Hi, I'd like us to add a 2x2 puzzle cube to the range: the small one with eight corners, where one half turns against the other about any of three axes until every face is a single colour. It's for children from three up and for casual solvers, and I expect to sell 200,000 a year. The colours have to last as long as the cube does, so nothing that can peel, rub off or be picked at. Where two colours meet on a corner I don't want a step of more than 0.1 mm, because fingers find it.

It has to suit a child's hand: 45 to 55 mm a side and under 80 g. As delivered, one finger should turn a half with no more than 1.5 N at its outer edge, and the half should stay where it's left. Whenever the halves line up, all three axes must be free to turn, however long it's been played with. People also start the next turn too early, so it should still go when the last turn is up to 20 degrees short. Some like a tight cube and some a loose one. Let them set that with an ordinary small screwdriver (4.5 mm shank) without taking anything apart, and make sure the setting holds.

It'll be used indoors and not gently. A thumb can press 30 N anywhere on a face, and a child will try to pull a corner off: it must stay on at 90 N straight outward, even at the loosest setting. No small part may work its way out.

---

## What the hand asks of it

The hardest load is the pull on a corner. 90 N along the cube's diagonal splits into 90/√3 = 52 N along each of the three axes, and whatever sits on those axes must hold it. The turning force is small by comparison, so friction has to be low and controlled while the hold is strong.

Mass rules out solid corners. Even at the smallest size allowed, 45 mm, a solid ABS cube weighs 91 cm³ x 1.05 = 96 g. The corners must be hollow. I take a side of 50 mm, the middle of the range.

## Holding corners on a cube with no middle layer

All three cuts run through the centre, so no visible piece stays put to hold the others. The holding has to happen inside, on a ball with layers of its own.

The simplest ball has six caps on a core, with a foot of each corner hooked under three of them. But neighbouring caps leave a gap of about 14 mm at the track, and a foot would cross one in every turn, poorly held and ready to catch on the next cap. So I fill the gaps with twelve hidden edges. The inside is then a small 3x3 mechanism: a core, six centres, twelve edges and eight feet.

The ball has two shells. Caps and edge heads lie between radii of 18.5 and 22.5 mm; feet and the edges' wings lie between 16 and 18.5 mm. Feet start 4.2 mm from the cube's mid-planes and the caps reach out to 7.1 mm, so each hooks under by 2.9 mm. The sliding flanks are 40° cones about the turning axes. The rims of feet and wings have a 0.4 mm radius, on which a cap that stands slightly low rides up. The tiles' skirts pass 0.5 mm outside the ball.

## A hidden layer that no finger can reach

The ball's middle layer can drift while the outside looks aligned, and would then block the other two axes. Friction alone can't prevent that. I therefore lock three neighbouring centres to the three edges between them. Each of these edges has two tabs, 2.4 mm wide, in grooves of at least 2.6 mm in the centres, and they overlap by 1.2 mm or more. The corner that they enclose becomes the anchor and never moves round the core. The pieces can still move in and out.

## Tension, lift and the screwdriver

Centres clamped straight by screws would give no room for moulding errors or for an early turn. Each centre instead slides on an M3 screw and is pressed inward by a spring of 0.5 mm wire, 4.5 mm across, with four working coils. Its rate is 80,000 x 0.5⁴ / (8 x 4³ x 4) = 2.4 N/mm. Squeezed from 7.5 to 6 mm it presses with 3.7 N, or about 3.4 N once the 0.2 mm between corners has closed. A quarter turn of the screw changes that by 0.3 N, which is fine enough to tune by feel.

The centre's stem stops 1 mm short of the core, so the whole spring force goes into the cap. A centre can lift 0.8 mm before it meets its washer. That lets the corners spread when a turn starts early, with their rounded inner edges acting as cams.

The same rounding makes the screwdriver's way in. A 6 mm radius leaves an opening 5.4 mm across, which passes a 4.5 mm shank and traps the 6 mm screw head while the corners sit closed. A 4 mm radius would leave 3.7 mm, too small for the driver; 8 mm would leave 7 mm, and a loose screw could come out. At the loosest setting, though, corners can spread by 1.6 mm each way and open it to 5.4 + 2 x √2 x 1.6 = 9.9 mm. Wider heads wouldn't help: a screw that has left the core no longer holds its cap, nor the cap its four corners. The tiles don't stop a driver either, as the head just pushes them outward with their layer. Each screw must therefore have a firm stop after 0.8 mm outward.

## Three colours on one corner

Stickers and paint wear. A corner moulded in three colours would last, but the cube has eight different corners, so that means eight three-colour set-ups. I use separate tiles, 24 to a cube, all of one shape and coloured right through. One tool runs in six colours.

Three tiles meet in 45° mitres and close the corner. Each is pressed onto a 4 mm peg of the foot until it meets the peg's end, which sets its depth. Four crush ribs grip the peg, 0.2 mm tight across it. A hook 1.2 mm thick and 5 mm wide catches under a rib of the next tile. It bends 0.8 mm over a length of 10 mm, a strain of 1.5 x 1.2 x 0.8 / 10² = 1.4%, which ABS takes. A lug in a forked rib of the next tile stops each tile turning on its peg.

## Materials and moulds

At 200,000 cubes a year, and up to 4.8 million tiles, every plastic piece is injection moulded. Tiles, feet, edges and centres are ABS, which is stiff and takes a gloss; a film of silicone oil lies on the sliding faces. The core is nylon (PA6), because the screws form their own tight thread in it and that thread has to keep its setting.

The moulds ask for even walls and 0.6° of draft. Tile walls are 1.8 mm and their ribs 1.1 mm, thin enough to keep sink marks in the polished face slight. A slide forms the tile's hook. The foot opens along its stalk with three slides, and the core needs four side pins. Plain and keyed edges share a tool with two kinds of cavity, and so do the centres.

Screws and washers (3.2 x 6 x 0.5 mm) are bought. The springs are coiled from hard-drawn wire with closed ends.

## Building it from the middle out

The feet go round the core in a nest that holds their pegs. The edges follow, the keyed ones round the anchor, and then the centres. Each centre gets a spring, a washer and a screw driven to one height. The tiles go on last: the second snaps onto the first, and the third snaps onto the second and traps the first one's hook. Then the tracks are oiled and the tension evened out through the openings. Last, each half is turned by a force gauge at its outer edge; a cube that takes more than 1.5 N has all six screws slackened by half a turn and is gauged again.

## Check against the brief

- **Size, 45 to 55 mm:** met, 50 mm.
- **Mass under 80 g:** met, about 70 g (7 g of steel and 60 cm³ of plastic).
- **Lasting colours:** met, coloured right through.
- **Seam step of 0.1 mm:** to be tested, and at risk. Depth errors of 0.1 mm, the general moulding tolerance, show at a 45° mitre as 0.14 mm when two neighbours err in opposite directions. Peg end and tile wall must together stay within 0.07 mm, so the peg ends are to be fitted on first samples.
- **Finger force up to 1.5 N:** to be tested. I estimate 1.0 N with peaks of 1.3 N when oiled. With every piece at the end of its tolerance the peaks may reach 1.6 N, and dry it would be about 3 N, a miss. Each oiled cube is therefore gauged on the line; slackening by half a turn brings 1.6 N down to 1.6 x 2.8 / 3.4 = 1.32 N.
- **Stays where left:** met; a layer balances on its axis and friction holds it. Even hung wholly to one side, a half's 0.035 x 9.8 = 0.34 N would stay well under the 1.0 N estimated above.
- **All axes free when aligned:** met by the tabs on a new cube as delivered, as their overlap of 1.2 mm exceeds a cap's lift of 0.8 mm. It isn't shown at the loosest setting, where a cap lifts 1.6 mm: the overlap left there is to be worked out, and the tabs and their grooves lengthened if the tabs can slip out. Their wear in long play is to be tested.
- **Early turn, 20° short:** missed on a fully tightened cube; to be tested at the delivered tension, where I estimate 25°. Turning back after an overshoot is weaker, and a fully tightened cube has no lift and forgives nothing. The screws need a stop that keeps enough lift for 20°; how much is to be measured, and it costs inward travel. Keen speed solvers will want more.
- **Adjustment:** the driver's access is met, but a safe range is missed until the screws have their stops. The travel is then 0.8 mm outward and less than that inward. How well the thread holds its setting is to be tested.
- **30 N thumb:** to be tested. Over a peg it gives 30 / 9.1 = 3.3 MPa on the chamfered end. At a tile's inner corner, 17 mm from the peg, it tilts the tile with 0.5 N m, which peg, hook and mitres must share. The peg alone would see 510 / 6.3 = 81 MPa, about twice the strength of ABS, so its share must be calculated before release and the peg thickened if that is too much.
- **90 N pull:** missed at the loosest setting, as a screw can be turned right out of the core; to be tested once it has its stop. The stalk sees 90 / 15.5 = 5.8 MPa; each peg is bent harder, with 24.5 N x 7 mm / 6.3 mm³ = 27 MPa. With its screw slackened to the stop, a centre lifts 1.6 mm, which leaves 1.3 mm of hook with the 0.4 mm rim included, and the screws still reach 6.2 mm into the core. The tiles' hooks are the doubtful link: each tile is drawn off its peg with 30/√3 = 17 N, and the hold of hook and crush ribs against that has yet to be worked out.
- **No loose small parts:** missed for the screws until they can't be turned out of the core; for the tiles it rests on the pull test.
- **Children from three up, rough use:** not shown; before release the cube must pass the toy-safety tests (EN 71-1 for mechanical hazards, EN 71-3 for plastics, plating and oil) and falls onto a hard floor.

## Open points

Not yet in the model that follows:

- the screws' stops, inward and outward, which hold up its release. The outward one has to bear on the core, as cap and tiles give way with the head, and it has to take hold as the screw is driven, since the ball is closed by then. The inward one can be placed once the lift that 20° needs has been measured.

design.py (build123d, millimetres) builds the pieces and their assembly, and ends with product, the parts list, where each made piece names the folder of its shop programs. Its other words: bodies: what moves as one, the first standing still; joins: how the copies of a body hold; joints: a tree, each at 0 in the pose drawn; holds_by: the pair that keeps a setting, or hand, or load; lifted: off the floor for this move; followers: pushed along until they touch; springs: their two ends; order: each copy with the way it comes from, and how far; show: about six seconds of the product at work; pushed: stays until it is moved on; carries: the load of its use; yearly: how many are made in a year; spec: the ratings, loads, sizes and flows of such a product.

FILE: design.py
"""Stickerless 2x2x2 puzzle cube: eight hollow corners on a sprung ball of hidden centres and edges."""
from itertools import combinations, pairwise
from math import atan, degrees, radians, sin, sqrt, tan

from build123d import *


SIDE = 50
HALF = SIDE / 2
PLAY = 0.2  # between corners, and between all flanks that slide past each other
LEAD_IN = 0.3
INSIDE_R = 0.5
DRAFT = 0.6

# Tile: three of them meet in mitres and close a hollow corner
EDGE_R = 1.3
INNER_R = 6  # at the middle of a face: the cam that swings a late layer into line
WALL = 1.8
SKIRT_Z = 17  # each skirt ends in a small land
RIB_W, RIB_H = 1.1, 2
BOSS_AT, BOSS_D, BOSS_H, BOSS_BORE = 14, 6.4, 4.5, 4.2
CRUSH_RIBS, CRUSH_H = 4, 0.2  # ribs in the bore, 0.2 tight across the peg
HOOK_Y, HOOK_W, HOOK_T = 5, 5, 1.2
BARB, BARB_LAND, BARB_H = 0.8, 0.5, 2  # reaches under the rib of the next tile
LUG_L, LUG_H = 2, 3.5  # lies in a forked rib of the next tile, so that no tile turns on its peg
FORK_W = RIB_W + PLAY / 2
RIB_Z = HALF - WALL - RIB_H
HOOK_X = RIB_Z - PLAY - HOOK_T
CATCH_Z = BOSS_AT - RIB_W / 2 - PLAY
HOOK_Z = CATCH_Z - BARB_H

# Ball: caps and heads are its outer shell, and are sprung onto its inner shell of wings and feet
BALL_R, BALL_GAP = 22.5, 0.5  # the tiles' skirts run clear of it
SKIRT_R = BALL_R + BALL_GAP
TRACK_R, FOOT_R, RIM_R = 18.5, 16, 0.4
CAP_W, CAP_R, FLANK = 21, 4, 40  # a cap's width, corner radius and flank angle
WING_W, TIP_R = 8, 2
LAYER_Z = WING_W / 2 + PLAY  # where the feet and wings of a turning layer begin

# Corner foot
TILT = degrees(atan(sqrt(2)))  # from the cube's diagonal to its axes
STALK_D, STALK_TOP, STALK_BORE, ROOT_R = 5, 25.5, 2.2, 0.8
SPIKE_H, SPIKE_TAPER = 5.5, 15  # backs the pegs and takes the gate
PEG_D, PEG_TOP = 4, HALF - WALL  # each tile is pressed home against the end of its peg
NODE_Z = BOSS_AT * sqrt(3)  # where the axes of the three pegs meet

# Hidden edge
POCKET_L, POCKET_W, POCKET_R, POCKET_Z, WEB_W = 17, 8.5, 1, 19.5, 2.5
HOLLOW_L, HOLLOW_W, HOLLOW_Z = 10, 4.5, 17.5
NECK_L = 13.2  # beyond it a wing's track has a rounded rim, on which the standing heads ride up
TAB_L, TAB_W, TAB_H = 16.5, 2.4, 3

# Screw, M3 x 0.5 with an ISO 4757 H1 cross recess, on an ISO 7092 washer
HEAD_D, HEAD_H, HEAD_R, HEAD_TOP = 6, 1, 0.3, 22
CROSS_L, CROSS_W, CROSS_H, CROSS_CORE, CROSS_TAPER = 3, 0.7, 1.7, 1.5, 6
SCREW_D, SCREW_L, THREAD_L, PITCH = 3, 16, 8, 0.5
WASHER_D, WASHER_BORE, WASHER_T = 6, 3.2, 0.5
SPRING_D, WIRE_D, COILS = 4.5, 0.5, 4
SPRING_FREE, SPRING_L = 7.5, 6  # presses with 3.7 N as fitted
BACK_OFF = 0.8  # a screw may be slackened this far
SCREW_Z = HEAD_TOP - HEAD_H
WASHER_Z = SCREW_Z - WASHER_T
SPRING_Z = WASHER_Z - SPRING_L

# Centre and core
RECESS_D = 6.8
LIFT = 0.8  # a centre rises this far, then meets its washer
STEM_Z, STEM_BORE, SPRING_BORE, SEAT_R = 13, 3.2, 5.2, 0.3
DISH_R, DISH_W, DISH_Z, DISH_SLOPE = 5.5, 2, 19.2, 45
ARM_D, ARM_L, HUB_R = 6.5, 12, 5
PILOT_D, PILOT_H = 2.5, 9.5  # for a thread-forming M3

MITRES = [Plane.XY.rotated((0, -45, 0)), Plane.XY.rotated((45, 0, 0))]
CUBE_AXES = [Plane(Rot(Z=angle) * Rot(Y=TILT)) for angle in (0, 120, 240)]  # round a corner's diagonal


def ball(radius):
    with BuildPart() as sphere:
        Sphere(radius, rotation=(0, 90, 0))
    return sphere.part


def track_cone(play=0):
    """The cone about z on which a turning layer passes the standing caps and heads."""
    slope = tan(radians(FLANK))
    apex = CAP_W / 2 - sqrt(BALL_R**2 - (CAP_W / 2) ** 2) / slope + play / sin(radians(FLANK))
    with BuildPart() as cone:
        Cone(-apex * slope, (HALF - apex) * slope, HALF, align=(Align.CENTER, Align.CENTER, Align.MIN))
    return cone.part


def creases(part):
    """The edges in which two cones meet."""
    cones = part.faces().filter_by(GeomType.CONE)
    return [edge for edge in part.edges() if sum(edge in cone.edges() for cone in cones) == 2]


def dome(part):
    """The outermost spherical face."""
    return part.faces().filter_by(GeomType.SPHERE).sort_by(SortBy.RADIUS)[-1]


def pilot_hole(depth):
    """The hole in an arm of the core, with a lead-in for the screw."""
    with BuildPart() as hole:
        for radius, length, taper in ((PILOT_D / 2, depth, DRAFT), (SCREW_D / 2, PITCH, 45)):
            with BuildSketch(Plane.XY.offset(ARM_L)):
                Circle(radius)
            extrude(amount=-length, taper=taper)
    return hole.part


def tile_block(inset=0):
    """A tile's drafted block, or with an inset the room inside it."""
    with BuildPart() as block:
        with BuildSketch(Plane((PLAY / 2 + inset, PLAY / 2 + inset, SKIRT_Z))) as plan:
            Rectangle(SIDE, SIDE, align=Align.MIN)
            fillet(plan.vertices().sort_by_distance((0, 0))[0], INNER_R - inset)
        extrude(amount=HALF - inset - SKIRT_Z, taper=DRAFT)
        Box(SIDE, SIDE, 2 * SIDE, mode=Mode.INTERSECT)
    return block.part


# Every moulding has its origin at the middle of the cube, and its z pointing outward.
def make_tile():
    underside = Plane((BOSS_AT, BOSS_AT, HALF - WALL))
    with BuildPart() as lug:
        with BuildSketch(Plane((HALF - WALL - INSIDE_R, BOSS_AT, HALF - WALL))):
            Rectangle(LUG_L, RIB_W, align=(Align.MAX, Align.CENTER))
        extrude(amount=-LUG_H, taper=DRAFT)
        chamfer(lug.edges().group_by(Axis.Z)[0] + lug.edges().group_by(Axis.Z)[1].group_by(Axis.X)[-1], LEAD_IN)
    with BuildPart() as room:  # leaves two skirts, a boss and two ribs, one of them forked
        add(tile_block(WALL))
        with BuildSketch(underside):
            for angle in (0, 90):
                Rectangle(2 * BOSS_AT, RIB_W, rotation=angle)
            for width, mode in ((FORK_W + 2 * RIB_W, Mode.ADD), (FORK_W, Mode.SUBTRACT)):
                Rectangle(width, BOSS_AT, align=(Align.CENTER, Align.MIN), mode=mode)
        extrude(amount=-RIB_H, taper=DRAFT, mode=Mode.SUBTRACT)
        with BuildSketch(underside):
            Circle(BOSS_D / 2)
        extrude(amount=-BOSS_H, taper=DRAFT, mode=Mode.SUBTRACT)
        fillet(room.edges().filter_by_position(Axis.Z, RIB_Z + INSIDE_R, HALF), INSIDE_R)
    with BuildPart() as tile:
        add(tile_block())
        outer_edges = [edge for axis in (Axis.X, Axis.Y, Axis.Z) for edge in tile.edges().group_by(axis)[-1]]
        fillet([edge for edge in outer_edges if edge.center().Z > SKIRT_Z + EDGE_R], EDGE_R)
        add(room, mode=Mode.SUBTRACT)
        with BuildSketch(underside):  # ribbed seat for a peg
            Circle(BOSS_BORE / 2)
            with PolarLocations(BOSS_BORE / 2, CRUSH_RIBS):
                RegularPolygon(CRUSH_H, 4, mode=Mode.SUBTRACT)
        extrude(amount=-BOSS_H, mode=Mode.SUBTRACT)
        for mitre in MITRES:
            split(bisect_by=mitre)
        add(ball(SKIRT_R), mode=Mode.SUBTRACT)
        root, face, point = HALF - WALL, HOOK_X + HOOK_T, RIB_Z + BARB
        lean = (root - HOOK_Z) * tan(radians(DRAFT))
        with BuildSketch(Plane.XZ.offset(-HOOK_Y)):  # snap hook
            Polygon((HOOK_X, root), (HOOK_X + lean, HOOK_Z), (face, HOOK_Z), (point, CATCH_Z - BARB_LAND),
                    (point, CATCH_Z), (face, CATCH_Z), (face, root), align=None)
        extrude(amount=-HOOK_W)
        fillet(tile.edges(Select.LAST).filter_by(Axis.Y).group_by(Axis.Z)[-1], INSIDE_R)
        add(lug)
    return tile.part


def make_corner_foot():
    # Hooks under three heads and three caps; its stalk passes between them and ends in a peg for each tile
    with BuildPart() as peg:
        with BuildSketch():
            Circle(PEG_D / 2)
        extrude(amount=PEG_TOP - BOSS_AT)
        chamfer(peg.edges().sort_by(Axis.Z)[-1], LEAD_IN)
    with BuildPart() as foot:
        Box(4 * SIDE, 4 * SIDE, SIDE)
        for plane in CUBE_AXES:
            split(bisect_by=plane.offset(LAYER_Z))
        fillet(foot.edges().group_by(Axis.Z)[0], TIP_R)
        add(ball(TRACK_R), mode=Mode.INTERSECT)
        with BuildSketch(Plane.XY.offset(FOOT_R)):
            Circle(STALK_D / 2)
        extrude(amount=STALK_TOP - FOOT_R)
        extrude(foot.faces().sort_by(Axis.Z)[-1], amount=SPIKE_H, taper=SPIKE_TAPER)
        fillet(foot.edges().filter_by(GeomType.CIRCLE).sort_by(Axis.Z)[-2], STALK_D)
        fillet(dome(foot).inner_wires()[0].edges(), ROOT_R)
        fillet(dome(foot).outer_wire().edges(), RIM_R)
        with Locations((0, 0, NODE_Z)), Locations(*CUBE_AXES):
            add(peg)
        fillet(foot.edges(Select.NEW), INSIDE_R)
        add(ball(FOOT_R), mode=Mode.SUBTRACT)
        with BuildSketch(Plane.XY.offset(NODE_Z)):
            Circle(STALK_BORE / 2)
        extrude(amount=-FOOT_R, taper=-DRAFT, mode=Mode.SUBTRACT)
        fillet(foot.edges(Select.LAST).sort_by(Axis.Z)[-1], INSIDE_R)
    return foot.part


def make_free_edge():
    # The wings hook under two caps, and the head lies across them on two feet
    with BuildPart() as wings:
        with BuildSketch(Plane.YZ), Locations((0, BALL_R)):
            Trapezoid(WING_W, BALL_R / 2, 90 + DRAFT, align=(Align.CENTER, Align.MAX))
        extrude(amount=HALF, both=True)
        for angle in (45, -45):
            split(bisect_by=Plane.XY.rotated((0, angle, 0)).offset(LAYER_Z))
        fillet(wings.edges().group_by(Axis.Z)[1], TIP_R)
        add(ball(TRACK_R), mode=Mode.INTERSECT)
        neck = wings.part & Box(NECK_L, SIDE, SIDE, mode=Mode.PRIVATE)
        fillet(dome(wings).edges(), RIM_R)
        add(neck)
        add(ball(FOOT_R), mode=Mode.SUBTRACT)
        with BuildSketch(Plane.XY.offset(HOLLOW_Z)):
            SlotOverall(HOLLOW_L, HOLLOW_W)
        extrude(amount=-HOLLOW_Z, taper=-DRAFT, mode=Mode.SUBTRACT)
    with BuildPart() as edge:
        add(ball(BALL_R))
        add(ball(TRACK_R), mode=Mode.SUBTRACT)
        for angle in (0, 180):
            add(Rot(Z=angle) * Rot(Y=45) * track_cone(PLAY), mode=Mode.INTERSECT)
            add(Rot(Z=angle + 90) * Rot(Y=90) * track_cone(), mode=Mode.SUBTRACT)
        fillet(creases(edge), TIP_R)
        fillet(dome(edge).edges(), RIM_R)
        with BuildSketch(Plane.XY.offset(BALL_R)) as pockets:
            SlotOverall(POCKET_L, POCKET_W, rotation=90)
            Rectangle(POCKET_L, WEB_W, mode=Mode.SUBTRACT)
            fillet(pockets.vertices().filter_by_position(Axis.Y, -WEB_W, WEB_W), POCKET_R)
        extrude(amount=POCKET_Z - BALL_R, taper=DRAFT, mode=Mode.SUBTRACT)
        add(wings)
        fillet(edge.faces().filter_by(Plane.XY).edges(), INSIDE_R)
    return edge.part


def make_keyed_edge():
    # The web of the head runs on over each wing as a tab
    with BuildPart() as edge:
        with BuildSketch(Plane.XY.offset(FOOT_R)):
            RectangleRounded(TAB_L, TAB_W, RIM_R)
        extrude(amount=HALF - FOOT_R, taper=DRAFT)
        add(ball(TRACK_R + TAB_H), mode=Mode.INTERSECT)
        add(ball(TRACK_R), mode=Mode.SUBTRACT)
        add(make_free_edge())
    return edge.part


def make_free_centre():
    # A square cap on a stem that turns on the screw's plain shank and stops short of the core,
    # so the whole force of the spring goes onto wings and feet
    dish_h = BALL_R - DISH_Z
    flare, lean = (dish_h * tan(radians(angle)) for angle in (DISH_SLOPE, DRAFT))
    with BuildPart() as centre:
        add(ball(BALL_R))
        add(ball(TRACK_R), mode=Mode.SUBTRACT)
        split(bisect_by=Plane.XY.offset(STEM_Z))
        for angle in (0, 90, 180, 270):
            add(Rot(Z=angle) * Rot(Y=90) * track_cone(), mode=Mode.SUBTRACT)
        fillet(creases(centre), CAP_R)
        with BuildSketch(Plane.XY.offset(DISH_Z)):
            Circle(WING_W / 2)
        extrude(amount=STEM_Z - DISH_Z, taper=DRAFT)
        for diameter, floor in ((STEM_BORE, STEM_Z), (SPRING_BORE, SPRING_Z), (RECESS_D, WASHER_Z - LIFT)):
            with BuildSketch(Plane.XY.offset(floor)):
                Circle(diameter / 2)
            extrude(amount=HALF - floor, taper=-DRAFT, mode=Mode.SUBTRACT)
        fillet([step.outer_wire().edge() for step in centre.faces().filter_by(Plane.XY)], SEAT_R)
        fillet(dome(centre).edges(), RIM_R)
        with BuildSketch(Plane.XZ) as dish, Locations((DISH_R, DISH_Z)):
            Polygon((0, 0), (DISH_W, 0), (DISH_W + flare, dish_h), (-lean, dish_h), align=None)
            fillet(dish.vertices().group_by(Axis.Y)[0], INSIDE_R)
        revolve(mode=Mode.SUBTRACT)
    return centre.part


def make_keyed_centre():
    # Two grooves take the tabs of the keyed edges, so the anchor can't drift round the core
    with BuildPart() as centre:
        add(make_free_centre())
        with BuildSketch(Plane.XY.offset(BALL_R)), PolarLocations(DISH_R + PLAY, 2, angular_range=180):
            Rectangle(CAP_W / 2, TAB_W + PLAY, align=(Align.MIN, Align.CENTER))
        extrude(amount=STEM_Z - BALL_R, taper=-DRAFT, mode=Mode.SUBTRACT)
    return centre.part


def make_core():
    # Six arms, in whose pilot holes the M3 screws form their own tight threads
    upright, level = [Plane.XY, Plane.YX], [Plane.YZ, Plane.ZY, Plane.ZX, Plane.XZ]
    with BuildPart() as core:
        Sphere(HUB_R, rotation=(0, 0, 45))
        for plane in upright + level:
            with BuildSketch(plane):
                Circle(ARM_D / 2)
            extrude(amount=ARM_L, taper=DRAFT)
        for planes, hole in ((upright, pilot_hole(ARM_L)), (level, pilot_hole(PILOT_H))):
            with Locations(*planes):
                add(hole, mode=Mode.SUBTRACT)
    return core.part


def make_spring():
    with BuildPart() as spring:
        with BuildSketch():
            Circle(SPRING_D / 2)
            Circle(SPRING_D / 2 - WIRE_D, mode=Mode.SUBTRACT)
        extrude(amount=SPRING_L)
    return spring.part


def make_washer():
    with BuildPart() as washer:
        with BuildSketch():
            Circle(WASHER_D / 2)
            Circle(WASHER_BORE / 2, mode=Mode.SUBTRACT)
        extrude(amount=WASHER_T)
    return washer.part


def make_screw():
    with BuildPart() as screw:
        with BuildSketch(Plane.XZ):
            Rectangle(HEAD_D / 2, HEAD_H, align=Align.MIN)
            Rectangle(SCREW_D / 2, SCREW_L, align=(Align.MIN, Align.MAX))
        revolve()
        fillet(screw.edges().sort_by(Axis.Z)[-1], HEAD_R)
        chamfer(screw.edges().sort_by(Axis.Z)[0], LEAD_IN)
        with BuildSketch(Plane.XZ, Plane.YZ), Locations((0, HEAD_H)):
            Polygon((CROSS_L / 2, 0), (-CROSS_L / 2, 0), (-CROSS_W, -CROSS_H), (CROSS_W, -CROSS_H), align=None)
        extrude(amount=CROSS_W / 2, both=True, mode=Mode.SUBTRACT)
        with BuildSketch(Plane.XY.offset(HEAD_H)):
            Rectangle(CROSS_CORE, CROSS_CORE, rotation=45)
        extrude(amount=-CROSS_H, taper=CROSS_TAPER, mode=Mode.SUBTRACT)
    return screw.part


# Each copy sits on a way from the middle of the cube: to a face, an edge or a corner.
MIDDLE = Vector(0, 0, HALF)
TOP, RIGHT, FRONT = Vector(0, 0, 1), Vector(1, 0, 0), Vector(0, -1, 0)
ANCHOR = -(TOP + RIGHT + FRONT)  # the corner that stays with the core
FACES = {"Red": TOP, "Green": RIGHT, "White": FRONT, "Orange": -TOP, "Blue": -RIGHT, "Yellow": -FRONT}
COLOURS = {"Red": "#dc201e", "Green": "#4cc81e", "White": "#ececec", "Orange": "#f26a1b", "Blue": "#1428a0", "Yellow": "#f0dc14"}
ARMS = dict(enumerate(FACES.values(), 1))
EDGES = [a + b for a, b in combinations(FACES.values(), 2) if a.dot(b) == 0]
CORNERS = [a + b + c for a in (-TOP, TOP) for b in (-RIGHT, RIGHT) for c in (-FRONT, FRONT)]
WAYS = {
    "Corner foot": CORNERS,
    "Keyed edge": [way for way in EDGES if way.dot(ANCHOR) > 0],
    "Free edge": [way for way in EDGES if way.dot(ANCHOR) <= 0],
    "Keyed centre": [-TOP, -RIGHT, -FRONT],
    "Free centre": [TOP, RIGHT, FRONT],
    **{f"{colour} tile": [way for way in CORNERS if way.dot(face) > 0] for colour, face in FACES.items()},
}
COPIES = {f"{piece}-{n}": way for piece, ways in WAYS.items() for n, way in enumerate(ways, 1)}

# The three layers opposite the anchor turn. A body is one corner with all that lies in the same layers.
LAYERS = {"top": TOP, "right": RIGHT, "front": FRONT}
BODIES = [" ".join(layers) for count in (1, 2, 3) for layers in combinations(LAYERS, count)]


def body_at(way):
    return " ".join(layer for layer, axis in LAYERS.items() if way.dot(axis) > 0) or "anchor"


def place(way, toward=None):
    """A piece's z along the way; its x leans toward another way, or else toward a face beside it."""
    toward = toward or max(FACES.values(), key=way.dot)
    return Plane(MIDDLE, x_dir=way.cross(toward).cross(way), z_dir=way).location


def quadrant(face, corner):
    """A piece's z toward the face, with the corner between its x and y."""
    return place(face, corner) * Rot(Z=-45)


def tiles_at(corner):
    """The three tiles of a corner with their faces, in the order in which each hooks onto the one before."""
    tiles = [(copy, FACES[copy.split()[0]]) for copy, way in COPIES.items() if "tile" in copy and way == corner]
    first, second = tiles[0][1], tiles[1][1]
    return dict(tiles if second.cross(first).dot(corner) > 0 else reversed(tiles))


def put(copy, way):
    return {"put": [copy], "from": way.normalized(), "travel": HALF}


if __name__ == "__main__":
    tile, foot = make_tile(), make_corner_foot()
    free_edge, keyed_edge = make_free_edge(), make_keyed_edge()
    free_centre, keyed_centre = make_free_centre(), make_keyed_centre()
    spring, washer, screw = make_spring(), make_washer(), make_screw()
    arms = [quadrant(face, ANCHOR) for face in FACES.values()]
    assembly = Compound(children=[
        Location(MIDDLE) * make_core(),  # Core-1
        *[quadrant(way, ANCHOR) * free_centre for way in WAYS["Free centre"]],  # Free centre
        *[quadrant(way, ANCHOR) * keyed_centre for way in WAYS["Keyed centre"]],  # Keyed centre
        *[arm * Pos(Z=SPRING_Z) * spring for arm in arms],  # Spring
        *[arm * Pos(Z=WASHER_Z) * washer for arm in arms],  # Washer
        *[arm * Pos(Z=SCREW_Z) * screw for arm in arms],  # Screw
        *[place(way) * free_edge for way in WAYS["Free edge"]],  # Free edge
        *[place(way) * keyed_edge for way in WAYS["Keyed edge"]],  # Keyed edge
        *[place(way) * foot for way in CORNERS],  # Corner foot
        *[quadrant(FACES["Red"], way) * tile for way in WAYS["Red tile"]],  # Red tile
        *[quadrant(FACES["Green"], way) * tile for way in WAYS["Green tile"]],  # Green tile
        *[quadrant(FACES["White"], way) * tile for way in WAYS["White tile"]],  # White tile
        *[quadrant(FACES["Orange"], way) * tile for way in WAYS["Orange tile"]],  # Orange tile
        *[quadrant(FACES["Blue"], way) * tile for way in WAYS["Blue tile"]],  # Blue tile
        *[quadrant(FACES["Yellow"], way) * tile for way in WAYS["Yellow tile"]],  # Yellow tile
    ])

product = {
    "name": "2x2x2 puzzle cube",
    "yearly": 200000,
    "pieces": {
        **{f"{colour} tile": {"folder": "tile", "material": "ABS", "finish": f"{code} plastic"} for colour, code in COLOURS.items()},
        "Corner foot": {"folder": "corner_foot", "material": "ABS", "finish": "white plastic"},
        "Free edge": {"folder": "free_edge", "material": "ABS", "finish": "white plastic"},
        "Keyed edge": {"folder": "keyed_edge", "material": "ABS", "finish": "white plastic"},
        "Free centre": {"folder": "free_centre", "material": "ABS", "finish": "white plastic"},
        "Keyed centre": {"folder": "keyed_centre", "material": "ABS", "finish": "white plastic"},
        "Core": {"folder": "core", "material": "PA6", "finish": "white plastic"},
        "Spring": {"folder": "spring", "material": "spring steel", "finish": "steel"},
        "Washer": {"bought": "small washer ISO 7092, 3.2 x 6 x 0.5", "material": "steel", "finish": "zinc steel"},
        "Screw": {"bought": "wafer head screw M3 x 16, cross recess, 8 mm of forming thread", "material": "steel", "finish": "nickel",
                  "threads": [{"male": True, "d": SCREW_D, "pitch": -PITCH, "from": [0, 0, THREAD_L - SCREW_L], "to": [0, 0, -SCREW_L]}]},
    },
    # These are the bodies of the solved cube; each quarter turn deals corners and edges into new layers
    # Each centre also rises against its spring and lets edges and corners spread, and each washer can spin
    "bodies": {"anchor": ["Core-1"],
               **{body: [copy for copy, way in COPIES.items() if body_at(way) == body] for body in BODIES},
               **{f"screw {n}": [f"Screw-{n}", f"Washer-{n}"] for n in ARMS}},
    # Each tile is also pressed on its peg by crush ribs, and the last one's rib slides over the first one's barb
    "joins": [[hook, catch, "snap"] for way in CORNERS for catch, hook in pairwise(tiles_at(way))],
    # Four sprung caps hold a layer by friction on its feet and wings, in a film of silicone oil; one pair is named
    "joints": [
        {"name": "top", "type": "hinge", "on": "anchor", "moves": "top", "at": MIDDLE, "axis": TOP,
         "holds_by": ["Keyed centre-2", "Corner foot-5"]},
        {"name": "right", "type": "hinge", "on": "anchor", "moves": "right", "at": MIDDLE, "axis": RIGHT, "lifted": True,
         "holds_by": ["Keyed centre-3", "Corner foot-3"]},
        {"name": "front", "type": "hinge", "on": "anchor", "moves": "front", "at": MIDDLE, "axis": FRONT, "lifted": True,
         "holds_by": ["Keyed centre-1", "Corner foot-2"]},
        *[{"name": f"{on} {layer}", "type": "hinge", "on": on, "moves": f"{on} {layer}", "at": MIDDLE, "axis": LAYERS[layer], "lifted": True}
          for on, layer in (("top", "right"), ("top", "front"), ("right", "front"), ("top right", "front"))],
        *[{"name": f"tension {n}", "type": "screw", "on": "anchor", "moves": f"screw {n}", "at": MIDDLE, "axis": way, "pitch": PITCH,
           "range": [-360 * LIFT / PITCH, 360 * BACK_OFF / PITCH], "holds_by": [f"Screw-{n}", "Core-1"], "lifted": way == -TOP}
          for n, way in ARMS.items()],
    ],

    # A layer turns either way, each corner pushed by the edge and corner behind it; one way round is listed
    "followers": [
        {"joint": "top right", "between": ["Green tile-3", "Green tile-1"], "pushed": True},
        {"joint": "right front", "between": ["White tile-2", "White tile-1"], "pushed": True},
        {"joint": "top right front", "between": ["White tile-4", "White tile-2"], "pushed": True},
        {"joint": "top front", "between": ["White tile-3", "White tile-4"], "pushed": True},
    ],
    "springs": [{"copy": f"Spring-{n}", "from": [body_at(way), MIDDLE + way * SPRING_Z], "to": [f"screw {n}", MIDDLE + way * WASHER_Z]}
                for n, way in ARMS.items()],
    # The ball is built up in a nest that holds the feet by their pegs; the tiles are snapped on last.
    "order": [
        {"put": ["Core-1"]},
        *[put(copy, way) for kind in ("foot", "edge", "centre") for copy, way in COPIES.items() if kind in copy],
        *[put(f"{piece}-{n}", way) for n, way in ARMS.items() for piece in ("Spring", "Washer", "Screw")],
        *[put(copy, face) for way in CORNERS for copy, face in tiles_at(way).items()],
    ],

    "show": [{"move": {layer: angle}, "seconds": seconds} for layer in LAYERS for angle, seconds in ((90, 0.6), (180, 0.6), (360, 0.9))],
    "carries": [{"on": [copy for copy in COPIES if "Red" in copy], "newtons": 30}],  # a firm grip
    "spec": {"size": [SIDE, SIDE, SIDE], "grams": 70,
             "work": [{"drive": layer, "by": "finger", "out": layer, "travel": 360} for layer in LAYERS],
             "loads": [{"on": "Red tile-4", "newtons": 30},  # a thumb presses one tile
                       {"on": list(tiles_at(-ANCHOR)), "newtons": 90, "way": -ANCHOR.normalized()}]},  # a child pulls at a corner
}
